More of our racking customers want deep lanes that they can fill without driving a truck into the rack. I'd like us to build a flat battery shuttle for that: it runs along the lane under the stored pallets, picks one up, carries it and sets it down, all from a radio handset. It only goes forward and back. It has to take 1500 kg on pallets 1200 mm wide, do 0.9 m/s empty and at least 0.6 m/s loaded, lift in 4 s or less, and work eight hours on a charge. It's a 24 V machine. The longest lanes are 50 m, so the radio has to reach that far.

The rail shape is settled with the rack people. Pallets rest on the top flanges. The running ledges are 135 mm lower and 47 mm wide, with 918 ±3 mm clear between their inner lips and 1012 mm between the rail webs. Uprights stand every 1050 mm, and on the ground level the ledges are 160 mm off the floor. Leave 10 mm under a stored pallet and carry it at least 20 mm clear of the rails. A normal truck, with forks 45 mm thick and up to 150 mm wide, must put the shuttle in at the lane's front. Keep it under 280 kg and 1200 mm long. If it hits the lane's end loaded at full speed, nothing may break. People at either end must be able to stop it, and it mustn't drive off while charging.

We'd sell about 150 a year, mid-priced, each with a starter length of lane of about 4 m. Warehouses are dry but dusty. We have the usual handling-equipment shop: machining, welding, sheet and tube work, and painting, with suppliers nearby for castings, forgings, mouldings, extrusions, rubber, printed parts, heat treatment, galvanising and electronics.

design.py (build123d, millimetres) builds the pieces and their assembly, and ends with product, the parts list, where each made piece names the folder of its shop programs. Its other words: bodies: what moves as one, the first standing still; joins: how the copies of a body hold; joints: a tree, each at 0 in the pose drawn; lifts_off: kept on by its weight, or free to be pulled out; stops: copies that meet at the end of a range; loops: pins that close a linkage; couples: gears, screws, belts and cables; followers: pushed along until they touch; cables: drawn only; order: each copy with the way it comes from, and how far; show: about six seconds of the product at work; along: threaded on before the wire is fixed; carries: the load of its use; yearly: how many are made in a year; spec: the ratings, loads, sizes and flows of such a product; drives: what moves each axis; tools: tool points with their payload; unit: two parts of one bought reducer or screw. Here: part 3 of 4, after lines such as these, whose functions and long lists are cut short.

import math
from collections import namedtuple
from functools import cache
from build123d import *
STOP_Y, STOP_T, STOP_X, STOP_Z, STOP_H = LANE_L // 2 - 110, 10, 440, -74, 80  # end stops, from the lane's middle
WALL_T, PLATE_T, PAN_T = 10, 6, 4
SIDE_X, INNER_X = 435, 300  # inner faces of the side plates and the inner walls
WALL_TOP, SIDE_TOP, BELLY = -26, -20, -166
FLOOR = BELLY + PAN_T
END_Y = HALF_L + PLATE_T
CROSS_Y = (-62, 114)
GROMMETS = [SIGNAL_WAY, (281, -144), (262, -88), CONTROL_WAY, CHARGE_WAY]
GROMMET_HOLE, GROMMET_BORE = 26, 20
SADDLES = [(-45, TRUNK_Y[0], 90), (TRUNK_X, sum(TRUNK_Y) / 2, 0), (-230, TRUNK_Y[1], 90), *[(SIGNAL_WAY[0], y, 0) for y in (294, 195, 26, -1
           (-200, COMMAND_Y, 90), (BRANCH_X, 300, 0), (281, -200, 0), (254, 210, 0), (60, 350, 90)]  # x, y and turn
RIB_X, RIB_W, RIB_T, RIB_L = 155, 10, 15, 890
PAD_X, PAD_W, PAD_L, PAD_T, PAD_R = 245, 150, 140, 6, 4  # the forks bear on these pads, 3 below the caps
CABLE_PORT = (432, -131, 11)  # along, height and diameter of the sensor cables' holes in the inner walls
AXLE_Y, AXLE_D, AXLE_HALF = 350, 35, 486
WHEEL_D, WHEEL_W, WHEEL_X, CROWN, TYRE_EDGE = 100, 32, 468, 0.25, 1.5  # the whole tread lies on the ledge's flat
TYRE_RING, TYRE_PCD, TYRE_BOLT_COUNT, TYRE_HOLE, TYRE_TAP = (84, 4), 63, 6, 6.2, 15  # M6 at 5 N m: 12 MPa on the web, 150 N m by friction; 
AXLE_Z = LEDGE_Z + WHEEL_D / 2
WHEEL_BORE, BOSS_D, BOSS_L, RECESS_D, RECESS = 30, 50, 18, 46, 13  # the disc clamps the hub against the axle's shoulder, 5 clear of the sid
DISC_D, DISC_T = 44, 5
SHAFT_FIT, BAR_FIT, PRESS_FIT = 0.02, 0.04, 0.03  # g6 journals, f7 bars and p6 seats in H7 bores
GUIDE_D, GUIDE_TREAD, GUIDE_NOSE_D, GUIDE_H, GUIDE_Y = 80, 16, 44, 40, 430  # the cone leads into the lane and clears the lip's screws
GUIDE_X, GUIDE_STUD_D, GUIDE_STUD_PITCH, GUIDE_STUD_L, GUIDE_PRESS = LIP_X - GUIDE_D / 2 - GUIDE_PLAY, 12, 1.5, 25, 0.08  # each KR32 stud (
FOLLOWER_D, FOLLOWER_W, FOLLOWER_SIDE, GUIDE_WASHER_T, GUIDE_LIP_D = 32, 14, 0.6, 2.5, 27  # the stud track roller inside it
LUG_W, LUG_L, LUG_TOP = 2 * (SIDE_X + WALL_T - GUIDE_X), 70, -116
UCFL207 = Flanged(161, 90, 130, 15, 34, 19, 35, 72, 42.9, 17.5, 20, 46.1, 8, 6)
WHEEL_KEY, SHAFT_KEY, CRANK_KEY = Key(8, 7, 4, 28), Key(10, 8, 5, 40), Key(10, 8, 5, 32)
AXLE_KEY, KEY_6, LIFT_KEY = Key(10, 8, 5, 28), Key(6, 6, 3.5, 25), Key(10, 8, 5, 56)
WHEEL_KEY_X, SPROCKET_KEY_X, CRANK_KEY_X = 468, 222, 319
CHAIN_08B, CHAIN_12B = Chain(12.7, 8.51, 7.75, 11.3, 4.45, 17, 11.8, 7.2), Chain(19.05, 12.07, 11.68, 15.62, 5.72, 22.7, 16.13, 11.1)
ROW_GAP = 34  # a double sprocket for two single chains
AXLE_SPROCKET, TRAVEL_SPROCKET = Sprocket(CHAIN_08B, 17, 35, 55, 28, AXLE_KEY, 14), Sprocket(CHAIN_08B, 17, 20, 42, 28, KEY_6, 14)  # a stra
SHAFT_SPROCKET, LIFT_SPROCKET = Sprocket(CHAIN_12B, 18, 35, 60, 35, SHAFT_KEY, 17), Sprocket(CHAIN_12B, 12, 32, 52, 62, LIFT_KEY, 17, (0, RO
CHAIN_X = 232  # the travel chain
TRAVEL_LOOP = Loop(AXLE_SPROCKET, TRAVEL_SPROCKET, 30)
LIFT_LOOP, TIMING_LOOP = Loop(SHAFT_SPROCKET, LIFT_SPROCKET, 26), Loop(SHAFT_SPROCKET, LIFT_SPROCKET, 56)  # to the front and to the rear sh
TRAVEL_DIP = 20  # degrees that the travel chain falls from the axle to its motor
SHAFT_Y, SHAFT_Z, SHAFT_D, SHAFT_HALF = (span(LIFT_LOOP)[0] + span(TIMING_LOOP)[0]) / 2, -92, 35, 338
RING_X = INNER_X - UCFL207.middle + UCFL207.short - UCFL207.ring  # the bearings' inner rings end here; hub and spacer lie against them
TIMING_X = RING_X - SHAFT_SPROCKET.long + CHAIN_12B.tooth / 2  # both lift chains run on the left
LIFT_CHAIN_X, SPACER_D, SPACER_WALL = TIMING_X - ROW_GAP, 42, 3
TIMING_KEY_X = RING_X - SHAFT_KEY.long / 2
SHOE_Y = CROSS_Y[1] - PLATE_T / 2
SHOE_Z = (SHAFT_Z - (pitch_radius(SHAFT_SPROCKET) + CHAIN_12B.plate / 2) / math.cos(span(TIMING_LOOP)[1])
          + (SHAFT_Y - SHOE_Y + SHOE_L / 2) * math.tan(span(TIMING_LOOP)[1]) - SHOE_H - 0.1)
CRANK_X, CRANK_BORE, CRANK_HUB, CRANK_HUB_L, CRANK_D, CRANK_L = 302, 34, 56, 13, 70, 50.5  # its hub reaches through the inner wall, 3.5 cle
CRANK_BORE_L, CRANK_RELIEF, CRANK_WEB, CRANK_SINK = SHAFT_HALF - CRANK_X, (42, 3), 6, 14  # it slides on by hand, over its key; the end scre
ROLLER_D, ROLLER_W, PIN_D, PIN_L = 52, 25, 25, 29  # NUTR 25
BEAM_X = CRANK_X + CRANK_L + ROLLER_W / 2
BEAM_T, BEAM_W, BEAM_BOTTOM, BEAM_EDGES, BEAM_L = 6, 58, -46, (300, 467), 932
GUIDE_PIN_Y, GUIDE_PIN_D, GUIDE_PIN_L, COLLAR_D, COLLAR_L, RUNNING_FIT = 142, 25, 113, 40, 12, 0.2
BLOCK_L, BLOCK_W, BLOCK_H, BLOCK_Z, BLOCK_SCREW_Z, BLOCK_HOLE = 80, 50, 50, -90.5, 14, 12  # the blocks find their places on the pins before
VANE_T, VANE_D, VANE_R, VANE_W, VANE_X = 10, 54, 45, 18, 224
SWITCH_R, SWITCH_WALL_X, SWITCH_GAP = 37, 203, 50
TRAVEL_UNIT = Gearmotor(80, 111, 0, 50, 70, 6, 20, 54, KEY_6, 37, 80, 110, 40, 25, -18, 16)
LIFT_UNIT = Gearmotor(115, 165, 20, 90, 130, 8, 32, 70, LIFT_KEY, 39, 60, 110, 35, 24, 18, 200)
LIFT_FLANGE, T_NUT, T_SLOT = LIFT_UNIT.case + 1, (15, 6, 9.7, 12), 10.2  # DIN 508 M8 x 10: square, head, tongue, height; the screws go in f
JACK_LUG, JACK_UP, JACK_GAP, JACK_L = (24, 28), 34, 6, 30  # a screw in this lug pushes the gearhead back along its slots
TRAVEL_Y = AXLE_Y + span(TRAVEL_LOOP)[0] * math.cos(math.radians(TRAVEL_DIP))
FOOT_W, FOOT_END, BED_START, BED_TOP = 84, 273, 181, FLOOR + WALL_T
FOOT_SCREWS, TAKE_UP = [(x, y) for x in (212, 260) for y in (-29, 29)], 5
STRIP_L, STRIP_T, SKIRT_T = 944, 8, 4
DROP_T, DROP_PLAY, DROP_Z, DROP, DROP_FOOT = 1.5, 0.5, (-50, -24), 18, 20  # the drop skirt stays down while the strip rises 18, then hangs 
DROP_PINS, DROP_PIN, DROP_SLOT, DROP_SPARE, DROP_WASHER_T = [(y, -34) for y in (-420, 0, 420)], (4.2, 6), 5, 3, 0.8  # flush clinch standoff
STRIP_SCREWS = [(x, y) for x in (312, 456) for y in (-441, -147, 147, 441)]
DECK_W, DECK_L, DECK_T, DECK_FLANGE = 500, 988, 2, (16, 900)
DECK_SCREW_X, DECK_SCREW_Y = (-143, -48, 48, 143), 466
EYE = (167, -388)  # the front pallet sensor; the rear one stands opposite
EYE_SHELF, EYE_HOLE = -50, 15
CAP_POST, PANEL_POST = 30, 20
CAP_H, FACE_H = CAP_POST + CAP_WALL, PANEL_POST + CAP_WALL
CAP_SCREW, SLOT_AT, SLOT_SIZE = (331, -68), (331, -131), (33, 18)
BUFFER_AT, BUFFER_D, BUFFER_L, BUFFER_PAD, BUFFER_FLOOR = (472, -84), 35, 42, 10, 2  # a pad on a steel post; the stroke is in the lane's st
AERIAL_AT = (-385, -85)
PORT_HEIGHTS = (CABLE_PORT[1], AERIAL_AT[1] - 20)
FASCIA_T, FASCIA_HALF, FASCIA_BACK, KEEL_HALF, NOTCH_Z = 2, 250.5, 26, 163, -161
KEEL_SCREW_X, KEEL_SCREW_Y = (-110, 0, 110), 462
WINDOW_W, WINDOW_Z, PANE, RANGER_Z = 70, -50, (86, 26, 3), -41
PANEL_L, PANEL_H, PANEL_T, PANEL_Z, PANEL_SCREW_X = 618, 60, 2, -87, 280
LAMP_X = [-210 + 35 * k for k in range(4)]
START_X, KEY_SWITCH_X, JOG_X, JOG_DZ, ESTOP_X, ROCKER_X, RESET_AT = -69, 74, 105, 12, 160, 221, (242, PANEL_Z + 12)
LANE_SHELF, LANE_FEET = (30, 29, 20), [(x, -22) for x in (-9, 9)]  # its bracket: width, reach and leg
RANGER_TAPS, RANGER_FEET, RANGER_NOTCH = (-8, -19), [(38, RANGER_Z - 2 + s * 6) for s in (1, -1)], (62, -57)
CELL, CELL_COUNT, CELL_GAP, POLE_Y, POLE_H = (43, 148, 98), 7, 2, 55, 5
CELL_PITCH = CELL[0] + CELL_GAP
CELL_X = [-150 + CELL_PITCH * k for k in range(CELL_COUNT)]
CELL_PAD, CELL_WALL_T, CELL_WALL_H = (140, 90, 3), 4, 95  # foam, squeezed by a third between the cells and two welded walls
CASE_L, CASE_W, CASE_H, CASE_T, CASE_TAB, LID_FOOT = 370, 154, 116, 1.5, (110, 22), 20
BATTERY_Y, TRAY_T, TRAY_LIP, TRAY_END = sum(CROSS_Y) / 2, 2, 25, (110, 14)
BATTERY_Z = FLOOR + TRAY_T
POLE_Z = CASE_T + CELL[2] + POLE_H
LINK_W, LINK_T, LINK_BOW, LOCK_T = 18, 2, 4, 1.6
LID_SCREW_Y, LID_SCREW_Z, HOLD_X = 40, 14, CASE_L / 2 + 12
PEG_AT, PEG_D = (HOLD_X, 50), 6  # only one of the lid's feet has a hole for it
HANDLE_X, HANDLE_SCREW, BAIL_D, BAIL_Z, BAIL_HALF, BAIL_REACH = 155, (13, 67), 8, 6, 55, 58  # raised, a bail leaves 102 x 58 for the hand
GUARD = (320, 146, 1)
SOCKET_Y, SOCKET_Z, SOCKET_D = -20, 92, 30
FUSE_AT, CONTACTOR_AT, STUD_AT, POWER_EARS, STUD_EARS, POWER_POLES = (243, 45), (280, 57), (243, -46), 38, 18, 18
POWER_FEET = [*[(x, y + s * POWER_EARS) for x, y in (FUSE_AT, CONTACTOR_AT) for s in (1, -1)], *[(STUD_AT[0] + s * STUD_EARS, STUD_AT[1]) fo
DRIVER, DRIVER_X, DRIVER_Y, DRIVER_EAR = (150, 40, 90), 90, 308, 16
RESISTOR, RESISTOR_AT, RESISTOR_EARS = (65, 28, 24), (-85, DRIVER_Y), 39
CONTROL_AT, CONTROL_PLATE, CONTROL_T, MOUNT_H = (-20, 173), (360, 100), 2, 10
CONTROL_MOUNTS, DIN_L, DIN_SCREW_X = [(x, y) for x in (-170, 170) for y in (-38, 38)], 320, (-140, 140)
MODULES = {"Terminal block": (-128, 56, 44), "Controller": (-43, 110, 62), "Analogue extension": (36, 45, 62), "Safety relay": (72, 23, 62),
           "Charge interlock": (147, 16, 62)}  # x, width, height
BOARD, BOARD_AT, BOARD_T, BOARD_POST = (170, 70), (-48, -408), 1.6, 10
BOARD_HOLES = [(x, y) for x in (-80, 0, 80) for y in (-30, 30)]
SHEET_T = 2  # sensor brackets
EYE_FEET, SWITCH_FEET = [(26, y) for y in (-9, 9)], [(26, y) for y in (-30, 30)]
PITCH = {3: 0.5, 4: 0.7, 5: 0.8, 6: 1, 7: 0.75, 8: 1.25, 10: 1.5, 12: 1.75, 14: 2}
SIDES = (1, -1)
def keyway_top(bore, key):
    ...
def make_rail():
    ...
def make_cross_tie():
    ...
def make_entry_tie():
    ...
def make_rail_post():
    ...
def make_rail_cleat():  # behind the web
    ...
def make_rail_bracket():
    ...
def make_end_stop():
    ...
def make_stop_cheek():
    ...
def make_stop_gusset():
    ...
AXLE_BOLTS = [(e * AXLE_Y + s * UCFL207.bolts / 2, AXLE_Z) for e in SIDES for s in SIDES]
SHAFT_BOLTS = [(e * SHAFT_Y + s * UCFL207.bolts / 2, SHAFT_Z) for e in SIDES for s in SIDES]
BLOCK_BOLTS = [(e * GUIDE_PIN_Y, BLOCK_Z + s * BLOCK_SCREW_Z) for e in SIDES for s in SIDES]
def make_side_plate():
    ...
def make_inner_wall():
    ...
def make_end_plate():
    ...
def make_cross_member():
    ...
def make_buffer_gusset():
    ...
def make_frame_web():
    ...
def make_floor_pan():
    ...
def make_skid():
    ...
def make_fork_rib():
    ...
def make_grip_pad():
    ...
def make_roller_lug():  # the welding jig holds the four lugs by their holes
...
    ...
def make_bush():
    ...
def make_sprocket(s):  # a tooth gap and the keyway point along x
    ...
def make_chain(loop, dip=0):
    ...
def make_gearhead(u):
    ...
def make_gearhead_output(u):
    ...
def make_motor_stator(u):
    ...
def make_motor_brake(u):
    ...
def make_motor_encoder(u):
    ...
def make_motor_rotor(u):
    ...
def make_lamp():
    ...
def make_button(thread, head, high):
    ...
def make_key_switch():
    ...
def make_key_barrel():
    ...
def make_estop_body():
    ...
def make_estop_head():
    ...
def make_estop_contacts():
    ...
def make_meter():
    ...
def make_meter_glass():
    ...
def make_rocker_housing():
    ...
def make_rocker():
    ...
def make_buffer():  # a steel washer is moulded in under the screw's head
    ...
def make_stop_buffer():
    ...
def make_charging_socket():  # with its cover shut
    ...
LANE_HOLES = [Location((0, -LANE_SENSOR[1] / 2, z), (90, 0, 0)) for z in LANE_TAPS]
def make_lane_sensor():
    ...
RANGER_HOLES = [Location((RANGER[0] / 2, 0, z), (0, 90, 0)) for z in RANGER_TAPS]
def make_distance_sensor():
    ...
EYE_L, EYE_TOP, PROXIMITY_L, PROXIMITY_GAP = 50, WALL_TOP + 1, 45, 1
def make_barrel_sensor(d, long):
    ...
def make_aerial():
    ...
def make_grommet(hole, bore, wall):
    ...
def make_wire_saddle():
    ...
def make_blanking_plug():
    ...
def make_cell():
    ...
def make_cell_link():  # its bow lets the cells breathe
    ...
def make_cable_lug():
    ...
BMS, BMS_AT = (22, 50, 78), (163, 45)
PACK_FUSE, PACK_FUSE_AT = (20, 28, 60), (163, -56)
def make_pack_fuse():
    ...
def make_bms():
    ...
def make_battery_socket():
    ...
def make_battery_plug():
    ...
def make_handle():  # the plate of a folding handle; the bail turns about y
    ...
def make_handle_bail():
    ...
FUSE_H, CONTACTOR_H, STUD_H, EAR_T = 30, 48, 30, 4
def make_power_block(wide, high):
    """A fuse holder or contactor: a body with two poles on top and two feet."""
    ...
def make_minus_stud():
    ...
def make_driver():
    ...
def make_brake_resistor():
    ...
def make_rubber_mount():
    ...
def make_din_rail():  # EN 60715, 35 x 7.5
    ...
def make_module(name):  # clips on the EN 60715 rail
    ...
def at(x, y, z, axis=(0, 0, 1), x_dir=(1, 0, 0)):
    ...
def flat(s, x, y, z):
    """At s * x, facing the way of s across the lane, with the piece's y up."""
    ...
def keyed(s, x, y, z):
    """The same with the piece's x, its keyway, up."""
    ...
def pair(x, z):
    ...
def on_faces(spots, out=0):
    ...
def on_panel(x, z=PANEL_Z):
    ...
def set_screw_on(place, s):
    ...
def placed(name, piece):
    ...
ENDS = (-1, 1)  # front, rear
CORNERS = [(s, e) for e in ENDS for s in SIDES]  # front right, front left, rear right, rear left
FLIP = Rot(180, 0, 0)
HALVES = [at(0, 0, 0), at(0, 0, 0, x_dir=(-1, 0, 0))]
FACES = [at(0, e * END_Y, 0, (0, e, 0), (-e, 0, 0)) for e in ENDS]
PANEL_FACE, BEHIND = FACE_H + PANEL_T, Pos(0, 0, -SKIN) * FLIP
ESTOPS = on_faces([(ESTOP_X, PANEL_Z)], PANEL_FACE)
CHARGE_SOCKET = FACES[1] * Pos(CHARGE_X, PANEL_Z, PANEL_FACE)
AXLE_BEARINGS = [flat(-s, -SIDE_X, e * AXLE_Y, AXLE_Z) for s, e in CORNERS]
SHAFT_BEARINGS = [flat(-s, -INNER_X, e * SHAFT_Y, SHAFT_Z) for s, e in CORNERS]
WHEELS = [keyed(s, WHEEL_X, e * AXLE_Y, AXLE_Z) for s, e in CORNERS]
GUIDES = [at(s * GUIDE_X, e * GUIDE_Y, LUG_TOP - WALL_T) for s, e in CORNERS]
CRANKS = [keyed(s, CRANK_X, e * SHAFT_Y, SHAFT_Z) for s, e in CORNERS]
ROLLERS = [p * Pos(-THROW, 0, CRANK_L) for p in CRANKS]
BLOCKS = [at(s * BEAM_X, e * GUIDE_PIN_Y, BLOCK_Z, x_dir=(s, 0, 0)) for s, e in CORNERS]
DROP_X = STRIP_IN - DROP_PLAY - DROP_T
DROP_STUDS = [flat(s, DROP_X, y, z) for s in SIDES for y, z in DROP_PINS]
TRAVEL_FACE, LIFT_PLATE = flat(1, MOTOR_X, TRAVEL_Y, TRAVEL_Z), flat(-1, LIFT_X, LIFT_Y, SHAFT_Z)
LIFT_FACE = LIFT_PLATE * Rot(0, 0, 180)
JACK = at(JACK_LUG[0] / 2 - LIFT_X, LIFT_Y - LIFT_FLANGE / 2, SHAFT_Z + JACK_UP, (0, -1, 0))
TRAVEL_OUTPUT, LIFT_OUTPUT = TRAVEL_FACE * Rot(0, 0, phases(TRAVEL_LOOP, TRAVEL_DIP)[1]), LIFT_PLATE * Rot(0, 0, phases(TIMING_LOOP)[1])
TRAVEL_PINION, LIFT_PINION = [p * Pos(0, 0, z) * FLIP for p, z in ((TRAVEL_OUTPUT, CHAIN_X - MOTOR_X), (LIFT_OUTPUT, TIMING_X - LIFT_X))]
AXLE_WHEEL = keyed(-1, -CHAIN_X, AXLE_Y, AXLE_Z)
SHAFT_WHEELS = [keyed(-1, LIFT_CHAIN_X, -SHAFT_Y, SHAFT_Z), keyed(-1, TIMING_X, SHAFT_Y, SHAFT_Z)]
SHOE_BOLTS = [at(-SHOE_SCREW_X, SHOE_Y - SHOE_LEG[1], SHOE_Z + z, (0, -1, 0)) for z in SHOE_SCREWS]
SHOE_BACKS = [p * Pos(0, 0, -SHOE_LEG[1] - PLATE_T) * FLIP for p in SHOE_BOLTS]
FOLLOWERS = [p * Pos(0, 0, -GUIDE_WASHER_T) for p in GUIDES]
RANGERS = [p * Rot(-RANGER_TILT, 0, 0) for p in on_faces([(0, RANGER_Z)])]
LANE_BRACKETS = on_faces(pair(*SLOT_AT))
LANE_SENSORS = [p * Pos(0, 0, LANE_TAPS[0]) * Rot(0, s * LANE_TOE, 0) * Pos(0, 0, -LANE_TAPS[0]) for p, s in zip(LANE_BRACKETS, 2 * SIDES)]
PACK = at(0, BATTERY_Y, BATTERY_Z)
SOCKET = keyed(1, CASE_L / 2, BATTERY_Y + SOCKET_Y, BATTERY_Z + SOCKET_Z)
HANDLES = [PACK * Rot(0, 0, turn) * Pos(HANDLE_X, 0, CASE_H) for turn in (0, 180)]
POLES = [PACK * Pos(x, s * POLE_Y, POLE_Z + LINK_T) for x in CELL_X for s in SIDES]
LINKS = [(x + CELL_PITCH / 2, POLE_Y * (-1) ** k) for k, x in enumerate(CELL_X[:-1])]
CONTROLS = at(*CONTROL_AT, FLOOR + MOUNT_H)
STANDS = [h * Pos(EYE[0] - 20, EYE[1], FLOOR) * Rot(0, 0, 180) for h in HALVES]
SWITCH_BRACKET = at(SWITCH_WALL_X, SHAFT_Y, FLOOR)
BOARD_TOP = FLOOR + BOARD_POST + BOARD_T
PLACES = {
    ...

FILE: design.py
    "Fork rib": [at(s * RIB_X, 0, BELLY - RIB_T / 2) for s in SIDES],
    "Roller lug": [at(s * GUIDE_X, e * GUIDE_Y, LUG_TOP - WALL_T, x_dir=(e, 0, 0)) for s, e in CORNERS],
    "Motor bed": [at(0, TRAVEL_Y, FLOOR)],
    "Grip pad": [at(s * PAD_X, e * (END_Y - PAD_L / 2), BELLY - PAD_T) for s, e in CORNERS],
    "Grommet": [at(x, y, z, (0, -1, 0)) for y in CROSS_Y for x, z in GROMMETS],
    "Port grommet": [flat(s, INNER_X + WALL_T / 2, e * CABLE_PORT[0], z) for z in PORT_HEIGHTS for s, e in CORNERS],
    "Wire saddle": [at(x, y, FLOOR) * Rot(0, 0, turn) for x, y, turn in SADDLES],
    "Blanking plug": [flat(s, SIDE_X + WALL_T, e * SHAFT_Y, SHAFT_Z) for s, e in CORNERS],
    "Axle bearing housing": AXLE_BEARINGS,
    "Axle bearing outer ring": AXLE_BEARINGS,
    "Axle bearing inner ring": AXLE_BEARINGS,
    "Axle grub screw": [p * g * Pos(0, 0, (UCFL207.bore - BAR_FIT) / 2 + 8) for p in AXLE_BEARINGS for g in grub_frames(UCFL207)],
    "Shaft bearing housing": SHAFT_BEARINGS,
    "Shaft bearing outer ring": SHAFT_BEARINGS,
    "Shaft bearing inner ring": SHAFT_BEARINGS,
    "Shaft grub screw": [p * g * Pos(0, 0, (UCFL207.bore - BAR_FIT) / 2 + 8) for p in SHAFT_BEARINGS for g in grub_frames(UCFL207)],
    "Axle bearing screw": [flat(s, SIDE_X + WALL_T, y, z) for s in SIDES for y, z in AXLE_BOLTS],
    "Axle bearing washer": [flat(-s, UCFL207.flange - SIDE_X, y, z) for s in SIDES for y, z in AXLE_BOLTS],
    "Axle bearing nut": [flat(-s, UCFL207.flange + 2.5 - SIDE_X, y, z) for s in SIDES for y, z in AXLE_BOLTS],
    "Shaft bearing washer": [flat(-s, UCFL207.flange - INNER_X, y, z) for s in SIDES for y, z in SHAFT_BOLTS],
    "Shaft bearing nut": [flat(s, INNER_X + WALL_T, y, z) for s in SIDES for y, z in SHAFT_BOLTS],
    "Shaft bearing bolt": [flat(-s, UCFL207.flange + 2.5 - INNER_X, y, z) for s in SIDES for y, z in SHAFT_BOLTS],
    "Idle axle": [at(0, -AXLE_Y, AXLE_Z)],
    "Drive axle": [at(0, AXLE_Y, AXLE_Z)],
    "Wheel hub": WHEELS,
    "Tyre": WHEELS,
    "Tyre ring": [p * FLIP for p in WHEELS],
    "Tyre screw": [p * FLIP * Pos(spot.X, spot.Y, TYRE_RING[1]) for p in WHEELS for spot in TYRE_BOLTS],
    "Wheel key": [at(s * WHEEL_KEY_X, e * AXLE_Y, AXLE_Z + WHEEL_BORE / 2 - WHEEL_KEY.deep) for s, e in CORNERS],
    "Wheel disc": [p * Pos(0, 0, WHEEL_W - RECESS) for p in WHEELS],
    "Wheel bolt": [p * Pos(0, 0, WHEEL_W - RECESS + DISC_T) for p in WHEELS],
    "Guide stud": FOLLOWERS,
    "Guide ring": FOLLOWERS,
    "Guide roller": GUIDES,
    "Guide washer": FOLLOWERS,
    "Guide nut": [p * Pos(0, 0, WALL_T) for p in GUIDES],
    "Motor foot": [at(0, TRAVEL_Y, BED_TOP)],
    "Foot washer": [at(x, TRAVEL_Y + y, BED_TOP + WALL_T) for x, y in FOOT_SCREWS],
    "Foot screw": [at(x, TRAVEL_Y + y, BED_TOP + WALL_T + 2.5) for x, y in FOOT_SCREWS],
    "Travel motor plate": [TRAVEL_FACE],
    "Travel gearhead": [TRAVEL_FACE],
    "Travel gearhead output": [TRAVEL_OUTPUT],
    "Travel stator": [TRAVEL_FACE],
    "Travel rotor": [TRAVEL_FACE],
    "Travel brake": [TRAVEL_FACE],
    "Travel encoder": [TRAVEL_FACE],
    "Travel gearhead screw": [TRAVEL_FACE * Pos(x, y, WALL_T) for x, y in bolt_circle(TRAVEL_UNIT)],
    "Travel output key": [TRAVEL_OUTPUT * Pos(TRAVEL_UNIT.shaft / 2 - TRAVEL_UNIT.key.deep, 0, TRAVEL_UNIT.key_at) * Rot(0, 90, 0)],
    "Travel sprocket": [TRAVEL_PINION],
    "Lift motor plate": [LIFT_PLATE],
    "Lift gearhead": [LIFT_FACE],
    "Lift gearhead output": [LIFT_OUTPUT],
    "Lift stator": [LIFT_FACE],
    "Lift rotor": [LIFT_FACE],
    "Lift brake": [LIFT_FACE],
    "Lift encoder": [LIFT_FACE],
    "Lift gearhead nut": [LIFT_FACE * Pos(x, y, WALL_T) for x, y in bolt_circle(LIFT_UNIT)],
    "Lift gearhead screw": [LIFT_FACE * Pos(x, y, -LIFT_UNIT.square) * FLIP for x, y in bolt_circle(LIFT_UNIT)],
    "Jack lug": [JACK * Pos(0, 0, JACK_GAP)],
    "Jack nut": [JACK * Pos(0, 0, JACK_GAP + WALL_T)],
    "Jack screw": [JACK * Pos(0, 0, JACK_L)],
    "Lift output key": [LIFT_OUTPUT * Pos(LIFT_UNIT.shaft / 2 - LIFT_UNIT.key.deep, 0, LIFT_UNIT.key_at) * Rot(0, 90, 0)],
    "Lift sprocket": [LIFT_PINION],
    "Axle sprocket": [AXLE_WHEEL],
    "Axle key": [at(SPROCKET_KEY_X, AXLE_Y, AXLE_Z + AXLE_D / 2 - AXLE_KEY.deep)],
    "Travel chain": [flat(1, CHAIN_X, AXLE_Y, AXLE_Z) * Rot(0, 0, -TRAVEL_DIP)],
    "Lift shaft": [at(0, e * SHAFT_Y, SHAFT_Z) for e in ENDS],
    "Shaft sprocket": SHAFT_WHEELS,
    "Sprocket spacer": [flat(1, -RING_X, -SHAFT_Y, SHAFT_Z)],
    "Shaft key": [at(x, e * SHAFT_Y, SHAFT_Z + SHAFT_D / 2 - SHAFT_KEY.deep) for x, e in ((ROW_GAP - TIMING_KEY_X, -1), (-TIMING_KEY_X, 1), (SPROCKET_KEY_X, 1))],
    "Switch vane": [keyed(1, VANE_X, SHAFT_Y, SHAFT_Z)],
    "Hub set screw": [*[set_screw_on(p, SHAFT_SPROCKET) for p in SHAFT_WHEELS], at(VANE_X + VANE_T / 2, SHAFT_Y, SHAFT_Z + keyway_top(SHAFT_D, SHAFT_KEY) + 7.7),
                      set_screw_on(AXLE_WHEEL, AXLE_SPROCKET), set_screw_on(TRAVEL_PINION, TRAVEL_SPROCKET), set_screw_on(LIFT_PINION, LIFT_SPROCKET)],
    "Lift chain": [flat(1, -LIFT_CHAIN_X, -SHAFT_Y, SHAFT_Z)],
    "Timing chain": [flat(-1, TIMING_X, SHAFT_Y, SHAFT_Z)],
    "Chain shoe": [at(-TIMING_X, SHOE_Y, SHOE_Z)],
    "Shoe washer": [*SHOE_BOLTS, *SHOE_BACKS],
    "Shoe screw": [p * Pos(0, 0, 1.6) for p in SHOE_BOLTS],
    "Shoe nut": [p * Pos(0, 0, 1.6) for p in SHOE_BACKS],
    "Crank": CRANKS,
    "Crank key": [at(s * CRANK_KEY_X, e * SHAFT_Y, SHAFT_Z + CRANK_BORE / 2 - CRANK_KEY.deep) for s, e in CORNERS],
    "Crank screw": [p * Pos(0, 0, CRANK_BORE_L + CRANK_WEB) for p in CRANKS],
    "Track roller inner ring": ROLLERS,
    "Track roller": ROLLERS,
    "Circlip": [p * Pos(0, 0, ROLLER_W + 0.05) for p in ROLLERS],
    "Yoke": [flat(s, BEAM_X, e * SHAFT_Y, BEAM_BOTTOM) for s, e in CORNERS],
    "Guide block": BLOCKS,
    "Guide bush": [p * Rot(turn, 0, 0) * Pos(0, 0, BLOCK_H / 2) for p in BLOCKS for turn in (0, 180)],
    "Block washer": [flat(-s, -INNER_X, y, z) for s in SIDES for y, z in BLOCK_BOLTS],

    "Block screw": [flat(-s, 2 - INNER_X, y, z) for s in SIDES for y, z in BLOCK_BOLTS],
    "Guide pin": [at(s * BEAM_X, e * GUIDE_PIN_Y, BEAM_BOTTOM) for s, e in CORNERS],
    "Strip beam": HALVES,
    "End skirt": [at(0, e * (BEAM_L + SKIRT_T) / 2, 0, (0, -s, 0), (s, 0, 0)) for s, e in CORNERS],
    "Pin washer": [at(s * BEAM_X, e * GUIDE_PIN_Y, BEAM_BOTTOM + BEAM_T) for s, e in CORNERS],
    "Pin screw": [at(s * BEAM_X, e * GUIDE_PIN_Y, BEAM_BOTTOM + BEAM_T + GUIDE_WASHER_T) for s, e in CORNERS],
    "Yoke screw": [at(s * BEAM_X, y, BEAM_BOTTOM + BEAM_T) for s in SIDES for y in BEAM_BOLT_Y],
    "Strip": HALVES,
    "Strip screw": [h * Pos(x, y) for h in HALVES for x, y in STRIP_SCREWS],
    "Drop skirt": [flat(1, x, 0, 0) for x in (DROP_X, -DROP_X - DROP_T)],
    "Skirt standoff": DROP_STUDS,
    "Skirt washer": [p * Pos(0, 0, DROP_PIN[1]) for p in DROP_STUDS],
    "Skirt screw": [p * Pos(0, 0, DROP_PIN[1] + DROP_WASHER_T) for p in DROP_STUDS],
    "Right cap": FACES,
    "Left cap": FACES,
    "Cap post": on_faces(pair(*CAP_SCREW)),
    "Panel post": on_faces(pair(PANEL_SCREW_X, PANEL_Z)),
    "Cap screw": on_faces(pair(*CAP_SCREW), CAP_H),
    "Buffer post": on_faces(pair(*BUFFER_AT)),
    "Buffer": on_faces(pair(*BUFFER_AT), BUFFER_L - BUFFER_PAD),
    "Buffer screw": on_faces(pair(*BUFFER_AT), BUFFER_L - BUFFER_PAD + BUFFER_FLOOR),
    "Lane sensor": LANE_SENSORS,
    "Lane bracket": LANE_BRACKETS,
    "Aiming screw": [p * hole * Pos(0, 0, SHEET_T) for p in LANE_SENSORS for hole in LANE_HOLES],
    "Distance sensor": RANGERS,
    "Ranger bracket": FACES,
    "Sensor screw": [*[p * hole * Pos(0, 0, SHEET_T) for p in RANGERS for hole in RANGER_HOLES], *on_faces(RANGER_FEET, SHEET_T),
                     *[p * Pos(*foot, SHEET_T) for p in LANE_BRACKETS for foot in LANE_FEET]],
    "Aerial": [FACES[0] * Pos(*AERIAL_AT)],
    "Aerial nut": [FACES[0] * Pos(*AERIAL_AT, -PLATE_T) * FLIP],
    "Front fascia": FACES[:1],
    "Rear fascia": FACES[1:],
    "Front panel": [FACES[0] * Pos(0, 0, FACE_H)],
    "Rear panel": [FACES[1] * Pos(0, 0, FACE_H)],
    "Window": on_faces([(0, WINDOW_Z + 6.5)], FACE_H - FASCIA_T - PANE[2]),
    "Clinch nut": [at(x, e * DECK_SCREW_Y, WALL_TOP - FASCIA_T) * FLIP for e in ENDS for x in DECK_SCREW_X],
    "Keel screw": [at(x, e * KEEL_SCREW_Y, BELLY - FASCIA_T) * FLIP for e in ENDS for x in KEEL_SCREW_X],
    "Panel washer": on_faces(pair(PANEL_SCREW_X, PANEL_Z), PANEL_FACE),
    "Panel screw": on_faces(pair(PANEL_SCREW_X, PANEL_Z), PANEL_FACE + 1.2),
    "Orange lamp": [on_panel(LAMP_X[0])],
    "Blue lamp": [on_panel(LAMP_X[1])],
    "Red lamp": [on_panel(LAMP_X[2])],
    "Green lamp": [on_panel(LAMP_X[3])],
    "Charging socket": [CHARGE_SOCKET],
    "Ring nut": [*[on_panel(x) * BEHIND for x in LAMP_X], *[p * BEHIND for p in (*ESTOPS, CHARGE_SOCKET)]],
    "Start button": [on_panel(START_X)],
    "Start button nut": [on_panel(START_X) * BEHIND],
    "Jog button": [on_panel(JOG_X, PANEL_Z + s * JOG_DZ) for s in SIDES],
    "Reset button": [on_panel(*RESET_AT)],
    "Button nut": [*[on_panel(JOG_X, PANEL_Z + s * JOG_DZ) * BEHIND for s in SIDES], on_panel(*RESET_AT) * BEHIND],
    "Key switch": [on_panel(KEY_SWITCH_X)],
    "Key barrel": [on_panel(KEY_SWITCH_X)],
    "Key switch nut": [on_panel(KEY_SWITCH_X) * BEHIND],
    "Voltmeter": [on_panel(0)],
    "Voltmeter glass": [on_panel(0)],
    "Rocker switch": [on_panel(ROCKER_X)],
    "Rocker": [on_panel(ROCKER_X)],
    "Emergency stop body": ESTOPS,
    "Emergency stop head": ESTOPS,
    "Emergency stop contacts": ESTOPS,
    "Deck": [at(0, 0, WALL_TOP)],
    "Deck screw": [at(x, e * DECK_SCREW_Y, WALL_TOP + DECK_T) for e in ENDS for x in DECK_SCREW_X],
    "Battery tray": [at(0, BATTERY_Y, FLOOR)],
    "Battery peg": [at(PEG_AT[0], BATTERY_Y + PEG_AT[1], BELLY)],
    "Battery case": [PACK],
    "Battery lid": [PACK],
    "Cell wall": [flat(s, s * x + (CELL_PITCH + CELL_GAP) / 2, BATTERY_Y, BATTERY_Z + CASE_T) for s, x in ((1, CELL_X[-1]), (-1, CELL_X[0]))],
    "Cell pad": [flat(1, CELL_X[0] + CELL_PITCH * (k - 0.5) - CELL_PAD[2] / 2, BATTERY_Y, BATTERY_Z + CASE_T + CELL[2] / 2) for k in range(CELL_COUNT + 1)],
    "Cell": [PACK * Pos(x, 0, CASE_T) * Rot(0, 0, 180 * k) for k, x in enumerate(CELL_X)],
    "Cell link": [PACK * Pos(x, y, POLE_Z) for x, y in LINKS],
    "Cable lug": [PACK * Pos(CELL_X[0], -POLE_Y, POLE_Z) * Rot(0, 0, 90), PACK * Pos(CELL_X[-1], POLE_Y, POLE_Z)],
    "Pole washer": POLES,
    "Pole screw": [p * Pos(0, 0, LOCK_T) for p in POLES],
    "Battery management board": [PACK * Pos(*BMS_AT, CASE_T)],
    "Pack fuse": [PACK * Pos(*PACK_FUSE_AT, CASE_T)],
    "Battery socket": [SOCKET],
    "Socket nut": [SOCKET * Pos(0, 0, -CASE_T) * FLIP],
    "Battery plug": [SOCKET],
    "Handle": HANDLES,
    "Handle bail": HANDLES,
    "Pole guard": [PACK * Pos(0, 0, CASE_H - CASE_T - GUARD[2])],
    "Case nut": [flat(-s, 2 * CASE_T - CASE_L / 2, BATTERY_Y + e * LID_SCREW_Y, BATTERY_Z + LID_SCREW_Z) for s, e in CORNERS],
    "Handle screw": [p * Pos(HANDLE_SCREW[0], s * HANDLE_SCREW[1], -CASE_T) * FLIP for p in HANDLES for s in SIDES],
    "Lid screw": [flat(s, CASE_L / 2, BATTERY_Y + e * LID_SCREW_Y, BATTERY_Z + LID_SCREW_Z) for s, e in CORNERS],
    "Battery screw": [PACK * Pos(s * HOLD_X, 0, CASE_T) for s in SIDES],
    "Main fuse": [at(*FUSE_AT, FLOOR)],
    "Contactor": [at(*CONTACTOR_AT, FLOOR)],
    "Minus stud": [at(*STUD_AT, FLOOR)],
    "Servo driver": [at(DRIVER_X, s * DRIVER_Y, FLOOR) for s in SIDES],
    "Brake resistor": [at(*RESISTOR_AT, FLOOR)],
    "Unit screw": [*[at(DRIVER_X + s * (DRIVER[0] / 2 + DRIVER_EAR - 5), e * DRIVER_Y, FLOOR + EAR_T) for s, e in CORNERS],
                   *[at(RESISTOR_AT[0] + s * RESISTOR_EARS, RESISTOR_AT[1], FLOOR + EAR_T) for s in SIDES], *[at(x, y, FLOOR + EAR_T) for x, y in POWER_FEET]],
    "Rubber mount": [CONTROLS * Pos(x, y, -MOUNT_H) for x, y in CONTROL_MOUNTS],
    "Control plate": [CONTROLS],
    "Plate nut": [CONTROLS * Pos(x, 0) * FLIP for x in DIN_SCREW_X],
    "Mounting rail": [CONTROLS * Pos(0, 0, CONTROL_T)],
    "Plate screw": [*[CONTROLS * Pos(x, 0, CONTROL_T + 1) for x in DIN_SCREW_X], *[CONTROLS * Pos(x, y, CONTROL_T) for x, y in CONTROL_MOUNTS]],
    "Terminal block": [CONTROLS * Pos(MODULES["Terminal block"][0], 0, CONTROL_T)],
    "Controller": [CONTROLS * Pos(MODULES["Controller"][0], 0, CONTROL_T)],
    "Analogue extension": [CONTROLS * Pos(MODULES["Analogue extension"][0], 0, CONTROL_T)],
    "Safety relay": [CONTROLS * Pos(MODULES["Safety relay"][0], 0, CONTROL_T)],
    "Radio receiver": [CONTROLS * Pos(MODULES["Radio receiver"][0], 0, CONTROL_T)],
    "Charge interlock": [CONTROLS * Pos(MODULES["Charge interlock"][0], 0, CONTROL_T)],
    "Board post": [at(BOARD_AT[0] + x, BOARD_AT[1] + y, FLOOR) for x, y in BOARD_HOLES],
    "Relay board": [at(*BOARD_AT, FLOOR + BOARD_POST)],
    "Board screw": [at(BOARD_AT[0] + x, BOARD_AT[1] + y, BOARD_TOP) for x, y in BOARD_HOLES],
    "Sensor stand": STANDS,
    "Switch bracket": [SWITCH_BRACKET],
    "Bracket screw": [*[p * Pos(x, y, SHEET_T) for p in STANDS for x, y in EYE_FEET], *[SWITCH_BRACKET * Pos(x, y, SHEET_T) for x, y in SWITCH_FEET]],
    "Pallet sensor": [h * Pos(*EYE, EYE_TOP) for h in HALVES],
    "Pallet sensor nut": [h * Pos(*EYE, EYE_SHELF) * side for h in HALVES for side in (Pos(), Pos(0, 0, -SHEET_T) * FLIP)],
    "Lift switch": [flat(1, VANE_X - PROXIMITY_GAP, SHAFT_Y + s * SWITCH_R, SHAFT_Z) for s in SIDES],
    "Lift switch nut": [flat(1, SWITCH_WALL_X + SHEET_T, SHAFT_Y + s * SWITCH_R, SHAFT_Z) * side for s in SIDES for side in (Pos(), Pos(0, 0, -SHEET_T) * FLIP)],
}

if __name__ == "__main__":
    assembly = Compound(children=[
        *placed("Rail", make_rail()),  # Rail
        *placed("Entry tie", make_entry_tie()),  # Entry tie
        *placed("Cross tie", make_cross_tie()),  # Cross tie
        *placed("Rail post", make_rail_post()),  # Rail post
        *placed("Rail cleat", make_rail_cleat()),  # Rail cleat
        *placed("Rail bracket", make_rail_bracket()),  # Rail bracket
        *placed("Rail screw", make_button_screw(8, 16)),  # Rail screw
        *placed("Rail nut", make_nut(8, 6.8)),  # Rail nut
        *placed("End stop", make_end_stop()),  # End stop
        *placed("Stop cheek", make_stop_cheek()),  # Stop cheek
        *placed("Stop gusset", make_stop_gusset()),  # Stop gusset
        *placed("Stop buffer", make_stop_buffer()),  # Stop buffer
        *placed("Stop bolt", make_hex_bolt(10, 30)),  # Stop bolt
        *placed("Stop nut", make_nut(10, 8.4, 3)),  # Stop nut
        *placed("Floor pan", make_floor_pan()),  # Floor pan
        *placed("Side plate", make_side_plate()),  # Side plate
        *placed("Inner wall", make_inner_wall()),  # Inner wall
        *placed("End plate", make_end_plate()),  # End plate
        *placed("Cross member", make_cross_member()),  # Cross member
        *placed("Frame web", make_frame_web()),  # Frame web
        *placed("Buffer gusset", make_buffer_gusset()),  # Buffer gusset
        *placed("Skid", make_skid()),  # Skid
        *placed("Fork rib", make_fork_rib()),  # Fork rib
        *placed("Roller lug", make_roller_lug()),  # Roller lug
        *placed("Motor bed", make_motor_bed()),  # Motor bed
        *placed("Grip pad", make_grip_pad()),  # Grip pad
        *placed("Grommet", make_grommet(GROMMET_HOLE, GROMMET_BORE, PLATE_T)),  # Grommet
        *placed("Port grommet", make_grommet(CABLE_PORT[2], 7, WALL_T)),  # Port grommet
        *placed("Wire saddle", make_wire_saddle()),  # Wire saddle
        *placed("Blanking plug", make_blanking_plug()),  # Blanking plug
        *placed("Axle bearing housing", make_bearing_housing(UCFL207)),  # Axle bearing housing
        *placed("Axle bearing outer ring", make_bearing_outer(UCFL207)),  # Axle bearing outer ring
        *placed("Axle bearing inner ring", make_bearing_inner(UCFL207)),  # Axle bearing inner ring
        *placed("Axle grub screw", make_set_screw(8, 8)),  # Axle grub screw
        *placed("Shaft bearing housing", make_bearing_housing(UCFL207)),  # Shaft bearing housing
        *placed("Shaft bearing outer ring", make_bearing_outer(UCFL207)),  # Shaft bearing outer ring
        *placed("Shaft bearing inner ring", make_bearing_inner(UCFL207)),  # Shaft bearing inner ring
        *placed("Shaft grub screw", make_set_screw(8, 8)),  # Shaft grub screw
        *placed("Axle bearing screw", make_sunk_screw(14, 50)),  # Axle bearing screw
        *placed("Axle bearing washer", make_ring(15, 28, 2.5)),  # Axle bearing washer
        *placed("Axle bearing nut", make_nut(14, 12.8, 4.2)),  # Axle bearing nut
        *placed("Shaft bearing washer", make_ring(15, 28, 2.5)),  # Shaft bearing washer
        *placed("Shaft bearing nut", make_nut(14, 12.8, 4.2)),  # Shaft bearing nut
        *placed("Shaft bearing bolt", make_hex_bolt(14, 50)),  # Shaft bearing bolt
        *placed("Idle axle", make_idle_axle()),  # Idle axle
        *placed("Drive axle", make_drive_axle()),  # Drive axle
        *placed("Wheel hub", make_wheel_hub()),  # Wheel hub
        *placed("Tyre", make_tyre()),  # Tyre
        *placed("Tyre ring", make_tyre_ring()),  # Tyre ring
        *placed("Tyre screw", make_cap_screw(6, 25)),  # Tyre screw
        *placed("Wheel key", make_key(WHEEL_KEY)),  # Wheel key
        *placed("Wheel disc", make_wheel_disc()),  # Wheel disc
        *placed("Wheel bolt", make_hex_bolt(10, 25)),  # Wheel bolt
        *placed("Guide stud", make_guide_stud()),  # Guide stud
        *placed("Guide ring", make_guide_ring()),  # Guide ring
        *placed("Guide roller", make_guide_roller()),  # Guide roller
        *placed("Guide washer", make_ring(13, 24, GUIDE_WASHER_T)),  # Guide washer
        *placed("Guide nut", make_nut(12, 10, across=19)),  # Guide nut
        *placed("Motor foot", make_motor_foot()),  # Motor foot
        *placed("Foot washer", make_ring(10.7, 21, 2.5)),  # Foot washer
        *placed("Foot screw", make_cap_screw(10, 25)),  # Foot screw
        *placed("Travel motor plate", make_travel_motor_plate()),  # Travel motor plate
        *placed("Travel gearhead", make_gearhead(TRAVEL_UNIT)),  # Travel gearhead
        *placed("Travel gearhead output", make_gearhead_output(TRAVEL_UNIT)),  # Travel gearhead output
        *placed("Travel stator", make_motor_stator(TRAVEL_UNIT)),  # Travel stator
        *placed("Travel rotor", make_motor_rotor(TRAVEL_UNIT)),  # Travel rotor
        *placed("Travel brake", make_motor_brake(TRAVEL_UNIT)),  # Travel brake
        *placed("Travel encoder", make_motor_encoder(TRAVEL_UNIT)),  # Travel encoder
        *placed("Travel gearhead screw", make_cap_screw(6, 20)),  # Travel gearhead screw
        *placed("Travel output key", make_key(TRAVEL_UNIT.key)),  # Travel output key
        *placed("Travel sprocket", make_sprocket(TRAVEL_SPROCKET)),  # Travel sprocket
        *placed("Lift motor plate", make_lift_motor_plate()),  # Lift motor plate
        *placed("Lift gearhead", make_gearhead(LIFT_UNIT)),  # Lift gearhead
        *placed("Lift gearhead output", make_gearhead_output(LIFT_UNIT)),  # Lift gearhead output
        *placed("Lift stator", make_motor_stator(LIFT_UNIT)),  # Lift stator
        *placed("Lift rotor", make_motor_rotor(LIFT_UNIT)),  # Lift rotor
        *placed("Lift brake", make_motor_brake(LIFT_UNIT)),  # Lift brake
        *placed("Lift encoder", make_motor_encoder(LIFT_UNIT)),  # Lift encoder
        *placed("Lift gearhead nut", make_t_nut()),  # Lift gearhead nut
        *placed("Lift gearhead screw", make_cap_screw(8, 35)),  # Lift gearhead screw
        *placed("Jack lug", make_jack_lug()),  # Jack lug
        *placed("Jack nut", make_nut(8, 4)),  # Jack nut
        *placed("Jack screw", make_hex_bolt(8, JACK_L)),  # Jack screw
        *placed("Lift output key", make_key(LIFT_UNIT.key)),  # Lift output key
        *placed("Lift sprocket", make_sprocket(LIFT_SPROCKET)),  # Lift sprocket
        *placed("Axle sprocket", make_sprocket(AXLE_SPROCKET)),  # Axle sprocket
        *placed("Axle key", make_key(AXLE_KEY)),  # Axle key
        *placed("Travel chain", make_chain(TRAVEL_LOOP, TRAVEL_DIP)),  # Travel chain
        *placed("Lift shaft", make_lift_shaft()),  # Lift shaft
        *placed("Shaft sprocket", make_sprocket(SHAFT_SPROCKET)),  # Shaft sprocket
        *placed("Sprocket spacer", make_sprocket_spacer()),  # Sprocket spacer
        *placed("Shaft key", make_key(SHAFT_KEY)),  # Shaft key
        *placed("Switch vane", make_switch_vane()),  # Switch vane
        *placed("Hub set screw", make_set_screw(6, 8)),  # Hub set screw
        *placed("Lift chain", make_chain(LIFT_LOOP)),  # Lift chain
        *placed("Timing chain", make_chain(TIMING_LOOP)),  # Timing chain
        *placed("Chain shoe", make_chain_shoe()),  # Chain shoe
        *placed("Shoe washer", make_ring(6.4, 12, 1.6)),  # Shoe washer
        *placed("Shoe screw", make_cap_screw(6, 30)),  # Shoe screw
        *placed("Shoe nut", make_nut(6, 5.2, 1.8)),  # Shoe nut
        *placed("Crank", make_crank()),  # Crank
        *placed("Crank key", make_key(CRANK_KEY)),  # Crank key
        *placed("Crank screw", make_cap_screw(8, 25)),  # Crank screw
        *placed("Track roller inner ring", make_roller_inner()),  # Track roller inner ring
        *placed("Track roller", make_roller_outer()),  # Track roller
        *placed("Circlip", make_circlip()),  # Circlip
        *placed("Yoke", make_yoke()),  # Yoke
        *placed("Guide block", make_guide_block()),  # Guide block
        *placed("Guide bush", make_bush()),  # Guide bush
        *placed("Block washer", make_ring(10.5, 20, 2)),  # Block washer
        *placed("Block screw", make_cap_screw(10, 25)),  # Block screw
        *placed("Guide pin", make_guide_pin()),  # Guide pin
        *placed("Strip beam", make_strip_beam()),  # Strip beam
        *placed("End skirt", make_end_skirt()),  # End skirt
        *placed("Pin washer", make_ring(13, 24, GUIDE_WASHER_T)),  # Pin washer
        *placed("Pin screw", make_cap_screw(12, 25)),  # Pin screw
        *placed("Yoke screw", make_cap_screw(10, 20)),  # Yoke screw
        *placed("Strip", make_strip()),  # Strip
        *placed("Strip screw", make_sunk_screw(6, 16)),  # Strip screw
        *placed("Drop skirt", make_drop_skirt()),  # Drop skirt
        *placed("Skirt standoff", make_ring(3, *DROP_PIN)),  # Skirt standoff
        *placed("Skirt washer", make_ring(3.2, 9, DROP_WASHER_T)),  # Skirt washer
        *placed("Skirt screw", make_button_screw(3, 6)),  # Skirt screw
        *placed("Right cap", make_right_cap()),  # Right cap
        *placed("Left cap", make_left_cap()),  # Left cap
        *placed("Cap post", make_post(5, 8, CAP_POST, PLATE_T)),  # Cap post
        *placed("Panel post", make_post(5, 8, PANEL_POST, PLATE_T)),  # Panel post
        *placed("Cap screw", make_button_screw(5, 10)),  # Cap screw
        *placed("Buffer post", make_buffer_post()),  # Buffer post
        *placed("Buffer", make_buffer()),  # Buffer
        *placed("Buffer screw", make_button_screw(6, 40)),  # Buffer screw
        *placed("Lane sensor", make_lane_sensor()),  # Lane sensor
        *placed("Lane bracket", make_lane_bracket()),  # Lane bracket
        *placed("Aiming screw", make_button_screw(3, 8)),  # Aiming screw
        *placed("Distance sensor", make_distance_sensor()),  # Distance sensor
        *placed("Ranger bracket", make_ranger_bracket()),  # Ranger bracket
        *placed("Sensor screw", make_button_screw(3, 8)),  # Sensor screw
        *placed("Aerial", make_aerial()),  # Aerial
        *placed("Aerial nut", make_nut(10, 5)),  # Aerial nut
        *placed("Front fascia", make_front_fascia()),  # Front fascia
        *placed("Rear fascia", make_rear_fascia()),  # Rear fascia
        *placed("Front panel", make_front_panel()),  # Front panel
        *placed("Rear panel", make_rear_panel()),  # Rear panel
        *placed("Window", make_window()),  # Window
        *placed("Clinch nut", make_clinch_nut(5)),  # Clinch nut
        *placed("Keel screw", make_button_screw(4, 6)),  # Keel screw
        *placed("Panel washer", make_ring(5.3, 15, 1.2)),  # Panel washer
        *placed("Panel screw", make_button_screw(5, 12)),  # Panel screw
        *placed("Orange lamp", make_lamp()),  # Orange lamp
        *placed("Blue lamp", make_lamp()),  # Blue lamp
        *placed("Red lamp", make_lamp()),  # Red lamp
        *placed("Green lamp", make_lamp()),  # Green lamp
        *placed("Charging socket", make_charging_socket()),  # Charging socket
        *placed("Ring nut", make_ring(22, 29, 7)),  # Ring nut
        *placed("Start button", make_button(12, 14, 3)),  # Start button
        *placed("Start button nut", make_nut(12, 3, across=14)),  # Start button nut
        *placed("Jog button", make_button(7, 10, 5)),  # Jog button
        *placed("Reset button", make_button(7, 10, 5)),  # Reset button
        *placed("Button nut", make_nut(7, 2)),  # Button nut
        *placed("Key switch", make_key_switch()),  # Key switch
        *placed("Key barrel", make_key_barrel()),  # Key barrel
        *placed("Key switch nut", make_nut(16, 3)),  # Key switch nut
        *placed("Voltmeter", make_meter()),  # Voltmeter
        *placed("Voltmeter glass", make_meter_glass()),  # Voltmeter glass
        *placed("Rocker switch", make_rocker_housing()),  # Rocker switch
        *placed("Rocker", make_rocker()),  # Rocker
        *placed("Emergency stop body", make_estop_body()),  # Emergency stop body
        *placed("Emergency stop head", make_estop_head()),  # Emergency stop head
        *placed("Emergency stop contacts", make_estop_contacts()),  # Emergency stop contacts
        *placed("Deck", make_deck()),  # Deck
        *placed("Deck screw", make_button_screw(5, 8)),  # Deck screw
        *placed("Battery tray", make_battery_tray()),  # Battery tray
        *placed("Battery peg", make_dowel(PEG_D, 16)),  # Battery peg
        *placed("Battery case", make_battery_case()),  # Battery case
        *placed("Battery lid", make_battery_lid()),  # Battery lid
        *placed("Cell wall", make_cell_wall()),  # Cell wall
        *placed("Cell pad", make_cell_pad()),  # Cell pad
        *placed("Cell", make_cell()),  # Cell
        *placed("Cell link", make_cell_link()),  # Cell link
        *placed("Cable lug", make_cable_lug()),  # Cable lug
        *placed("Pole washer", make_ring(6.1, 11.8, LOCK_T)),  # Pole washer
        *placed("Pole screw", make_button_screw(6, 10)),  # Pole screw
        *placed("Battery management board", make_bms()),  # Battery management board
        *placed("Pack fuse", make_pack_fuse()),  # Pack fuse
        *placed("Battery socket", make_battery_socket()),  # Battery socket
        *placed("Socket nut", make_ring(SOCKET_D, 37, 5)),  # Socket nut
        *placed("Battery plug", make_battery_plug()),  # Battery plug
        *placed("Handle", make_handle()),  # Handle
        *placed("Handle bail", make_handle_bail()),  # Handle bail
        *placed("Pole guard", make_pole_guard()),  # Pole guard
        *placed("Case nut", make_clinch_nut(3)),  # Case nut
        *placed("Handle screw", make_button_screw(5, 10)),  # Handle screw
        *placed("Lid screw", make_button_screw(3, 5)),  # Lid screw
        *placed("Battery screw", make_cap_screw(6, 8)),  # Battery screw
        *placed("Main fuse", make_power_block(24, FUSE_H)),  # Main fuse
        *placed("Contactor", make_power_block(30, CONTACTOR_H)),  # Contactor
        *placed("Minus stud", make_minus_stud()),  # Minus stud
        *placed("Servo driver", make_driver()),  # Servo driver
        *placed("Brake resistor", make_brake_resistor()),  # Brake resistor
        *placed("Unit screw", make_button_screw(4, 8)),  # Unit screw
        *placed("Rubber mount", make_rubber_mount()),  # Rubber mount
        *placed("Control plate", make_control_plate()),  # Control plate
        *placed("Plate nut", make_clinch_nut(4)),  # Plate nut
        *placed("Mounting rail", make_din_rail()),  # Mounting rail
        *placed("Plate screw", make_button_screw(4, 6)),  # Plate screw
        *placed("Terminal block", make_module("Terminal block")),  # Terminal block
        *placed("Controller", make_module("Controller")),  # Controller
        *placed("Analogue extension", make_module("Analogue extension")),  # Analogue extension
        *placed("Safety relay", make_module("Safety relay")),  # Safety relay
        *placed("Radio receiver", make_module("Radio receiver")),  # Radio receiver
        *placed("Charge interlock", make_module("Charge interlock")),  # Charge interlock
        *placed("Board post", make_post(3, 5.5, BOARD_POST, 4)),  # Board post
        *placed("Relay board", make_relay_board()),  # Relay board
        *placed("Board screw", make_button_screw(3, 6)),  # Board screw
        *placed("Sensor stand", make_sensor_stand()),  # Sensor stand
        *placed("Switch bracket", make_switch_bracket()),  # Switch bracket
        *placed("Bracket screw", make_button_screw(4, 6)),  # Bracket screw
        *placed("Pallet sensor", make_barrel_sensor(12, EYE_L)),  # Pallet sensor
        *placed("Pallet sensor nut", make_nut(12, 4, across=17)),  # Pallet sensor nut
        *placed("Lift switch", make_barrel_sensor(12, PROXIMITY_L)),  # Lift switch
        *placed("Lift switch nut", make_nut(12, 4, across=17)),  # Lift switch nut
    ])

# ---------------------------------------------------------------- product

S235, GALVANISED, C45, ALLOY = "mild steel S235", "galvanised steel DX51D", "steel C45", "alloy steel 42CrMo4"
S355 = "structural steel S355"  # ordered in the cold-forming grade S355MC, which bends at a radius of one thickness
LIGHT_BLUE, DARK_BLUE, OFF_WHITE, ORANGE, BATTERY_GREY = "#7fb5e4 paint", "#293b60 paint", "#e2e2e0 paint", "#f25a1e paint", "#55595e paint"
ZINC, DECK_GREY, STEEL, BLACKENED, BLACK = "zinc steel", "#7d7d82 zinc steel", "bright steel", "blackened steel", "black plastic"
BEARING = "two-bolt flange ball bearing, bore 35, sealed, with two set screws"  # to the sizes of UCFL207
TRACK_ROLLER = "yoke track roller bearing NUTR25, 25 x 52 x 25"
STUD_ROLLER = "stud track roller bearing KR32, 32 x 14, sealed, M12 x 1.5"
HANDLE = "folding chest handle, bail 102 x 58, two M5 bosses"
TRAVEL_GEARMOTOR = "brushless servo motor 24 V 750 W 3000 rpm with spring brake, encoder and planetary gearbox 16:1"
LIFT_GEARMOTOR = "brushless servo motor 24 V 500 W 3000 rpm with spring brake, encoder and planetary gearbox 200:1"
EMERGENCY_STOP = "emergency stop button 22 mm, 50 mm head, twist release, 2 NC"
KEY_SWITCH, POWER_SWITCH, VOLTMETER = "key switch 16 mm, 2 positions, 24 V 3 A", "snap-in rocker switch, 2 poles, 10 A", "snap-in digital voltmeter 0 to 30 V, red digits"


def made(folder, material, finish):
    return {"folder": folder, "material": material, "finish": finish}


def standard(name):
    return {"bought": name}


def unit(name, material, finish, grams, *threads):
    return {"bought": name, "material": material, "finish": finish, "grams": grams} | ({"threads": list(threads)} if threads else {})


def female(d, start, end, pitch=None, at=(0, 0)):
    return {"male": False, "d": d, "pitch": pitch or PITCH[d], "from": [*at, start], "to": [*at, end]}


def male(d, start, end, pitch=None):
    return female(d, start, end, pitch) | {"male": True}


def radial(d, frame, start, end):
    return {"male": False, "d": d, "pitch": PITCH[d], "from": list((frame * Pos(0, 0, start)).position), "to": list((frame * Pos(0, 0, end)).position)}


def grub_threads(b):
    return [radial(b.grub, frame, b.rim / 2, b.bore / 2) for frame in grub_frames(b)]


def face_threads(u):
    return [female(u.thread, 0, -2 * u.thread - 2, at=spot) for spot in bolt_circle(u)]


def parallel_key(key):
    return unit(f"parallel key DIN 6885 A {key.wide} x {key.high} x {key.long}", C45, STEEL, round(key.wide * key.high * key.long * 0.0074))


def sprocket(s, grams):
    size = "08B-1" if s.chain is CHAIN_08B else "12B-1"
    return unit(f"{'double ' * (len(s.rows) > 1)}sprocket {size}, {s.teeth} teeth, bore {s.bore}, hub {s.hub}, keyway {s.key.wide}", C45, "steel", grams,
                radial(6, Location((0, 0, s.grub), (0, 90, 0)), s.hub / 2, keyway_top(s.bore, s.key)))


def post(d, long, stud, grams):
    return unit(f"hexagon standoff M{d} x {long}, male and female", "steel", ZINC, grams, male(d, -stud, 0), female(d, long, long - 2 * d))


# Screws without a locking nut or wedge washer are set with medium threadlocker; those of deck and battery stay dry.
PIECES = {
    "Rail": made("rail", S355, ZINC),
    "Entry tie": made("entry_tie", S235, ORANGE),
    "Cross tie": made("cross_tie", S235, ORANGE),
    "Rail post": made("rail_post", S235, ORANGE),
    "Rail cleat": made("rail_cleat", S235, ORANGE),
    "Rail bracket": made("rail_bracket", S235, ORANGE),
    "Rail screw": standard("ISO7380 M8x16") | {"finish": ZINC},
    "Rail nut": standard("ISO4032 M8"),
    "End stop": made("end_stop", S235, ORANGE),
    "Stop cheek": made("stop_cheek", S235, ORANGE),
    "Stop gusset": made("stop_gusset", S235, ORANGE),
    "Stop buffer": unit("polyurethane stop buffer 50 x 80 with steel end plates and M10 stud", "polyurethane", "black rubber", 270, male(10, -STOP_T, 0)),
    "Stop bolt": standard("ISO4017 M10x30"),
    "Stop nut": standard("ISO7040 M10"),
    "Floor pan": made("floor_pan", S235, DARK_BLUE),
    "Side plate": made("side_plate", S235, DARK_BLUE),
    "Inner wall": made("inner_wall", S235, DARK_BLUE),
    "End plate": made("end_plate", S235, DARK_BLUE),
    "Cross member": made("cross_member", S235, DARK_BLUE),
    "Frame web": made("frame_web", S235, DARK_BLUE),
    "Buffer gusset": made("buffer_gusset", S235, DARK_BLUE),
    "Skid": made("skid", S235, DARK_BLUE),
    "Fork rib": made("fork_rib", S235, DARK_BLUE),
    "Roller lug": made("roller_lug", S235, DARK_BLUE),
    "Motor bed": made("motor_bed", S235, DARK_BLUE),
    "Grip pad": made("grip_pad", "rubber NBR", "light grey rubber"),

    "Grommet": unit("snap-in rubber grommet 26 x 20 for a 6 mm wall", "rubber", "black rubber", 3),
    "Port grommet": unit("snap-in rubber grommet 11 x 7 for a 10 mm wall", "rubber", "black rubber", 1),
    "Wire saddle": unit("self-adhesive wire saddle 24 x 24, with a latching bar", "PA6", "white plastic", 3),
    "Blanking plug": unit("snap-in blanking plug 46 for a 10 mm wall", "LDPE", BLACK, 5),
    "Axle bearing housing": unit(BEARING, "cast iron", "green paint", 800),
    "Axle bearing outer ring": unit(BEARING, "bearing steel 100Cr6", STEEL, 250),
    "Axle bearing inner ring": unit(BEARING, "bearing steel 100Cr6", STEEL, 200, *grub_threads(UCFL207)),
    "Axle grub screw": standard("ISO4026 M8x8"),
    "Shaft bearing housing": unit(BEARING, "cast iron", "green paint", 800),
    "Shaft bearing outer ring": unit(BEARING, "bearing steel 100Cr6", STEEL, 250),
    "Shaft bearing inner ring": unit(BEARING, "bearing steel 100Cr6", STEEL, 200, *grub_threads(UCFL207)),
    "Shaft grub screw": standard("ISO4026 M8x8"),
    "Axle bearing screw": unit("countersunk socket screw M14 x 50, class 10.9", "steel", BLACKENED, 74, male(14, -50, -9)),
    "Axle bearing washer": standard("ISO7089 M14"),
    "Axle bearing nut": standard("ISO7040 M14"),
    "Shaft bearing washer": standard("ISO7089 M14"),
    "Shaft bearing nut": standard("ISO7040 M14"),
    "Shaft bearing bolt": standard("ISO4017 M14x50"),  # class 10.9
    "Idle axle": made("idle_axle", ALLOY, STEEL),
    "Drive axle": made("drive_axle", ALLOY, STEEL),
    "Wheel hub": made("wheel_hub", C45, BLACKENED),
    "Tyre": made("tyre", "PA6", BLACK),
    "Tyre ring": made("tyre_ring", S235, ZINC),
    "Tyre screw": standard("ISO4762 M6x25"),
    "Wheel key": parallel_key(WHEEL_KEY),
    "Wheel disc": made("wheel_disc", S235, ZINC),
    "Wheel bolt": standard("ISO4017 M10x25"),
    "Guide stud": unit(STUD_ROLLER, "bearing steel 100Cr6", STEEL, 56, male(GUIDE_STUD_D, WALL_T, GUIDE_STUD_L, GUIDE_STUD_PITCH)),
    "Guide ring": unit(STUD_ROLLER, "bearing steel 100Cr6", STEEL, 50),
    "Guide roller": made("guide_roller", "acetal (POM)", BLACK),
    "Guide washer": standard("ISO7089 M12"),
    "Guide nut": unit("hexagon weld nut DIN 929 M12 x 1.5", "steel", DARK_BLUE, 14, female(GUIDE_STUD_D, 0, 10, GUIDE_STUD_PITCH)),
    "Motor foot": made("motor_foot", S235, DARK_BLUE),
    "Foot washer": unit("wedge-lock washer pair M10, wide, 10.7 x 21 x 2.5", "steel", ZINC, 4.4),
    "Foot screw": standard("ISO4762 M10x25"),
    "Travel motor plate": made("travel_motor_plate", S235, DARK_BLUE),
    "Travel gearhead": unit(TRAVEL_GEARMOTOR, "steel", "#9a9da0 paint", 1900, *face_threads(TRAVEL_UNIT)),
    "Travel gearhead output": unit(TRAVEL_GEARMOTOR, "steel", STEEL, 700),
    "Travel stator": unit(TRAVEL_GEARMOTOR, "aluminium", "black paint", 2300),
    "Travel rotor": unit(TRAVEL_GEARMOTOR, "steel", STEEL, 650),
    "Travel brake": unit(TRAVEL_GEARMOTOR, "steel", "dark grey paint", 700),
    "Travel encoder": unit(TRAVEL_GEARMOTOR, "aluminium", "#b02a20 paint", 200),
    "Travel gearhead screw": standard("ISO4762 M6x20"),
    "Travel output key": parallel_key(TRAVEL_UNIT.key),
    "Travel sprocket": sprocket(TRAVEL_SPROCKET, 340),
    "Lift motor plate": made("lift_motor_plate", S235, DARK_BLUE),
    "Lift gearhead": unit(LIFT_GEARMOTOR, "steel", "#9a9da0 paint", 8200),
    "Lift gearhead output": unit(LIFT_GEARMOTOR, "steel", STEEL, 2800),
    "Lift stator": unit(LIFT_GEARMOTOR, "aluminium", "black paint", 1350),
    "Lift rotor": unit(LIFT_GEARMOTOR, "steel", STEEL, 370),
    "Lift brake": unit(LIFT_GEARMOTOR, "steel", "dark grey paint", 400),
    "Lift encoder": unit(LIFT_GEARMOTOR, "aluminium", "#b02a20 paint", 120),
    "Lift gearhead nut": unit("T-slot nut DIN 508 M8 x 10, class 10", "steel", BLACKENED, 13, female(8, T_NUT[1], T_NUT[1] - T_NUT[3])),
    "Lift gearhead screw": standard("ISO4762 M8x35"),  # class 10.9
    "Jack lug": made("jack_lug", S235, DARK_BLUE),
    "Jack nut": standard("ISO4035 M8"),
    "Jack screw": standard("ISO4017 M8x30"),
    "Lift output key": parallel_key(LIFT_UNIT.key),
    "Lift sprocket": sprocket(LIFT_SPROCKET, 930),
    "Axle sprocket": sprocket(AXLE_SPROCKET, 380),
    "Axle key": parallel_key(AXLE_KEY),
    "Travel chain": unit("roller chain 08B-1, simplex, 30 pitches", "steel", "grey steel", 265),
    "Lift shaft": made("lift_shaft", ALLOY, STEEL),
    "Shaft sprocket": sprocket(SHAFT_SPROCKET, 1020),
    "Sprocket spacer": made("sprocket_spacer", S235, BLACKENED),
    "Shaft key": parallel_key(SHAFT_KEY),
    "Switch vane": made("switch_vane", S235, ZINC),
    "Hub set screw": standard("ISO4026 M6x8"),
    "Lift chain": unit("roller chain 12B-1, simplex, 26 pitches", "steel", "grey steel", 600),
    "Timing chain": unit("roller chain 12B-1, simplex, 56 pitches", "steel", "grey steel", 1300),
    "Chain shoe": made("chain_shoe", "PA12", "white plastic"),
    "Shoe washer": standard("ISO7089 M6"),
    "Shoe screw": standard("ISO4762 M6x30"),
    "Shoe nut": standard("ISO7040 M6"),
    "Crank": made("crank", ALLOY, BLACKENED),
    "Crank key": parallel_key(CRANK_KEY),
    "Crank screw": standard("ISO4762 M8x25"),
    "Track roller inner ring": unit(TRACK_ROLLER, "bearing steel 100Cr6", STEEL, 90),
    "Track roller": unit(TRACK_ROLLER, "bearing steel 100Cr6", STEEL, 190),
    "Circlip": unit("external circlip DIN 471, 25 x 1.2", "spring steel", BLACKENED, 2) | {"flexible": True},
    "Yoke": made("yoke", C45, BLACKENED),
    "Guide block": made("guide_block", S235, BLACKENED),
    "Guide bush": unit("sintered bronze flanged bush 25 x 32 x 20", "sintered bronze", "bronze", 52),
    "Block washer": standard("ISO7089 M10"),
    "Block screw": standard("ISO4762 M10x25"),
    "Guide pin": made("guide_pin", C45, STEEL),
    "Strip beam": made("strip_beam", S355, DARK_BLUE),
    "End skirt": made("end_skirt", S235, DARK_BLUE),
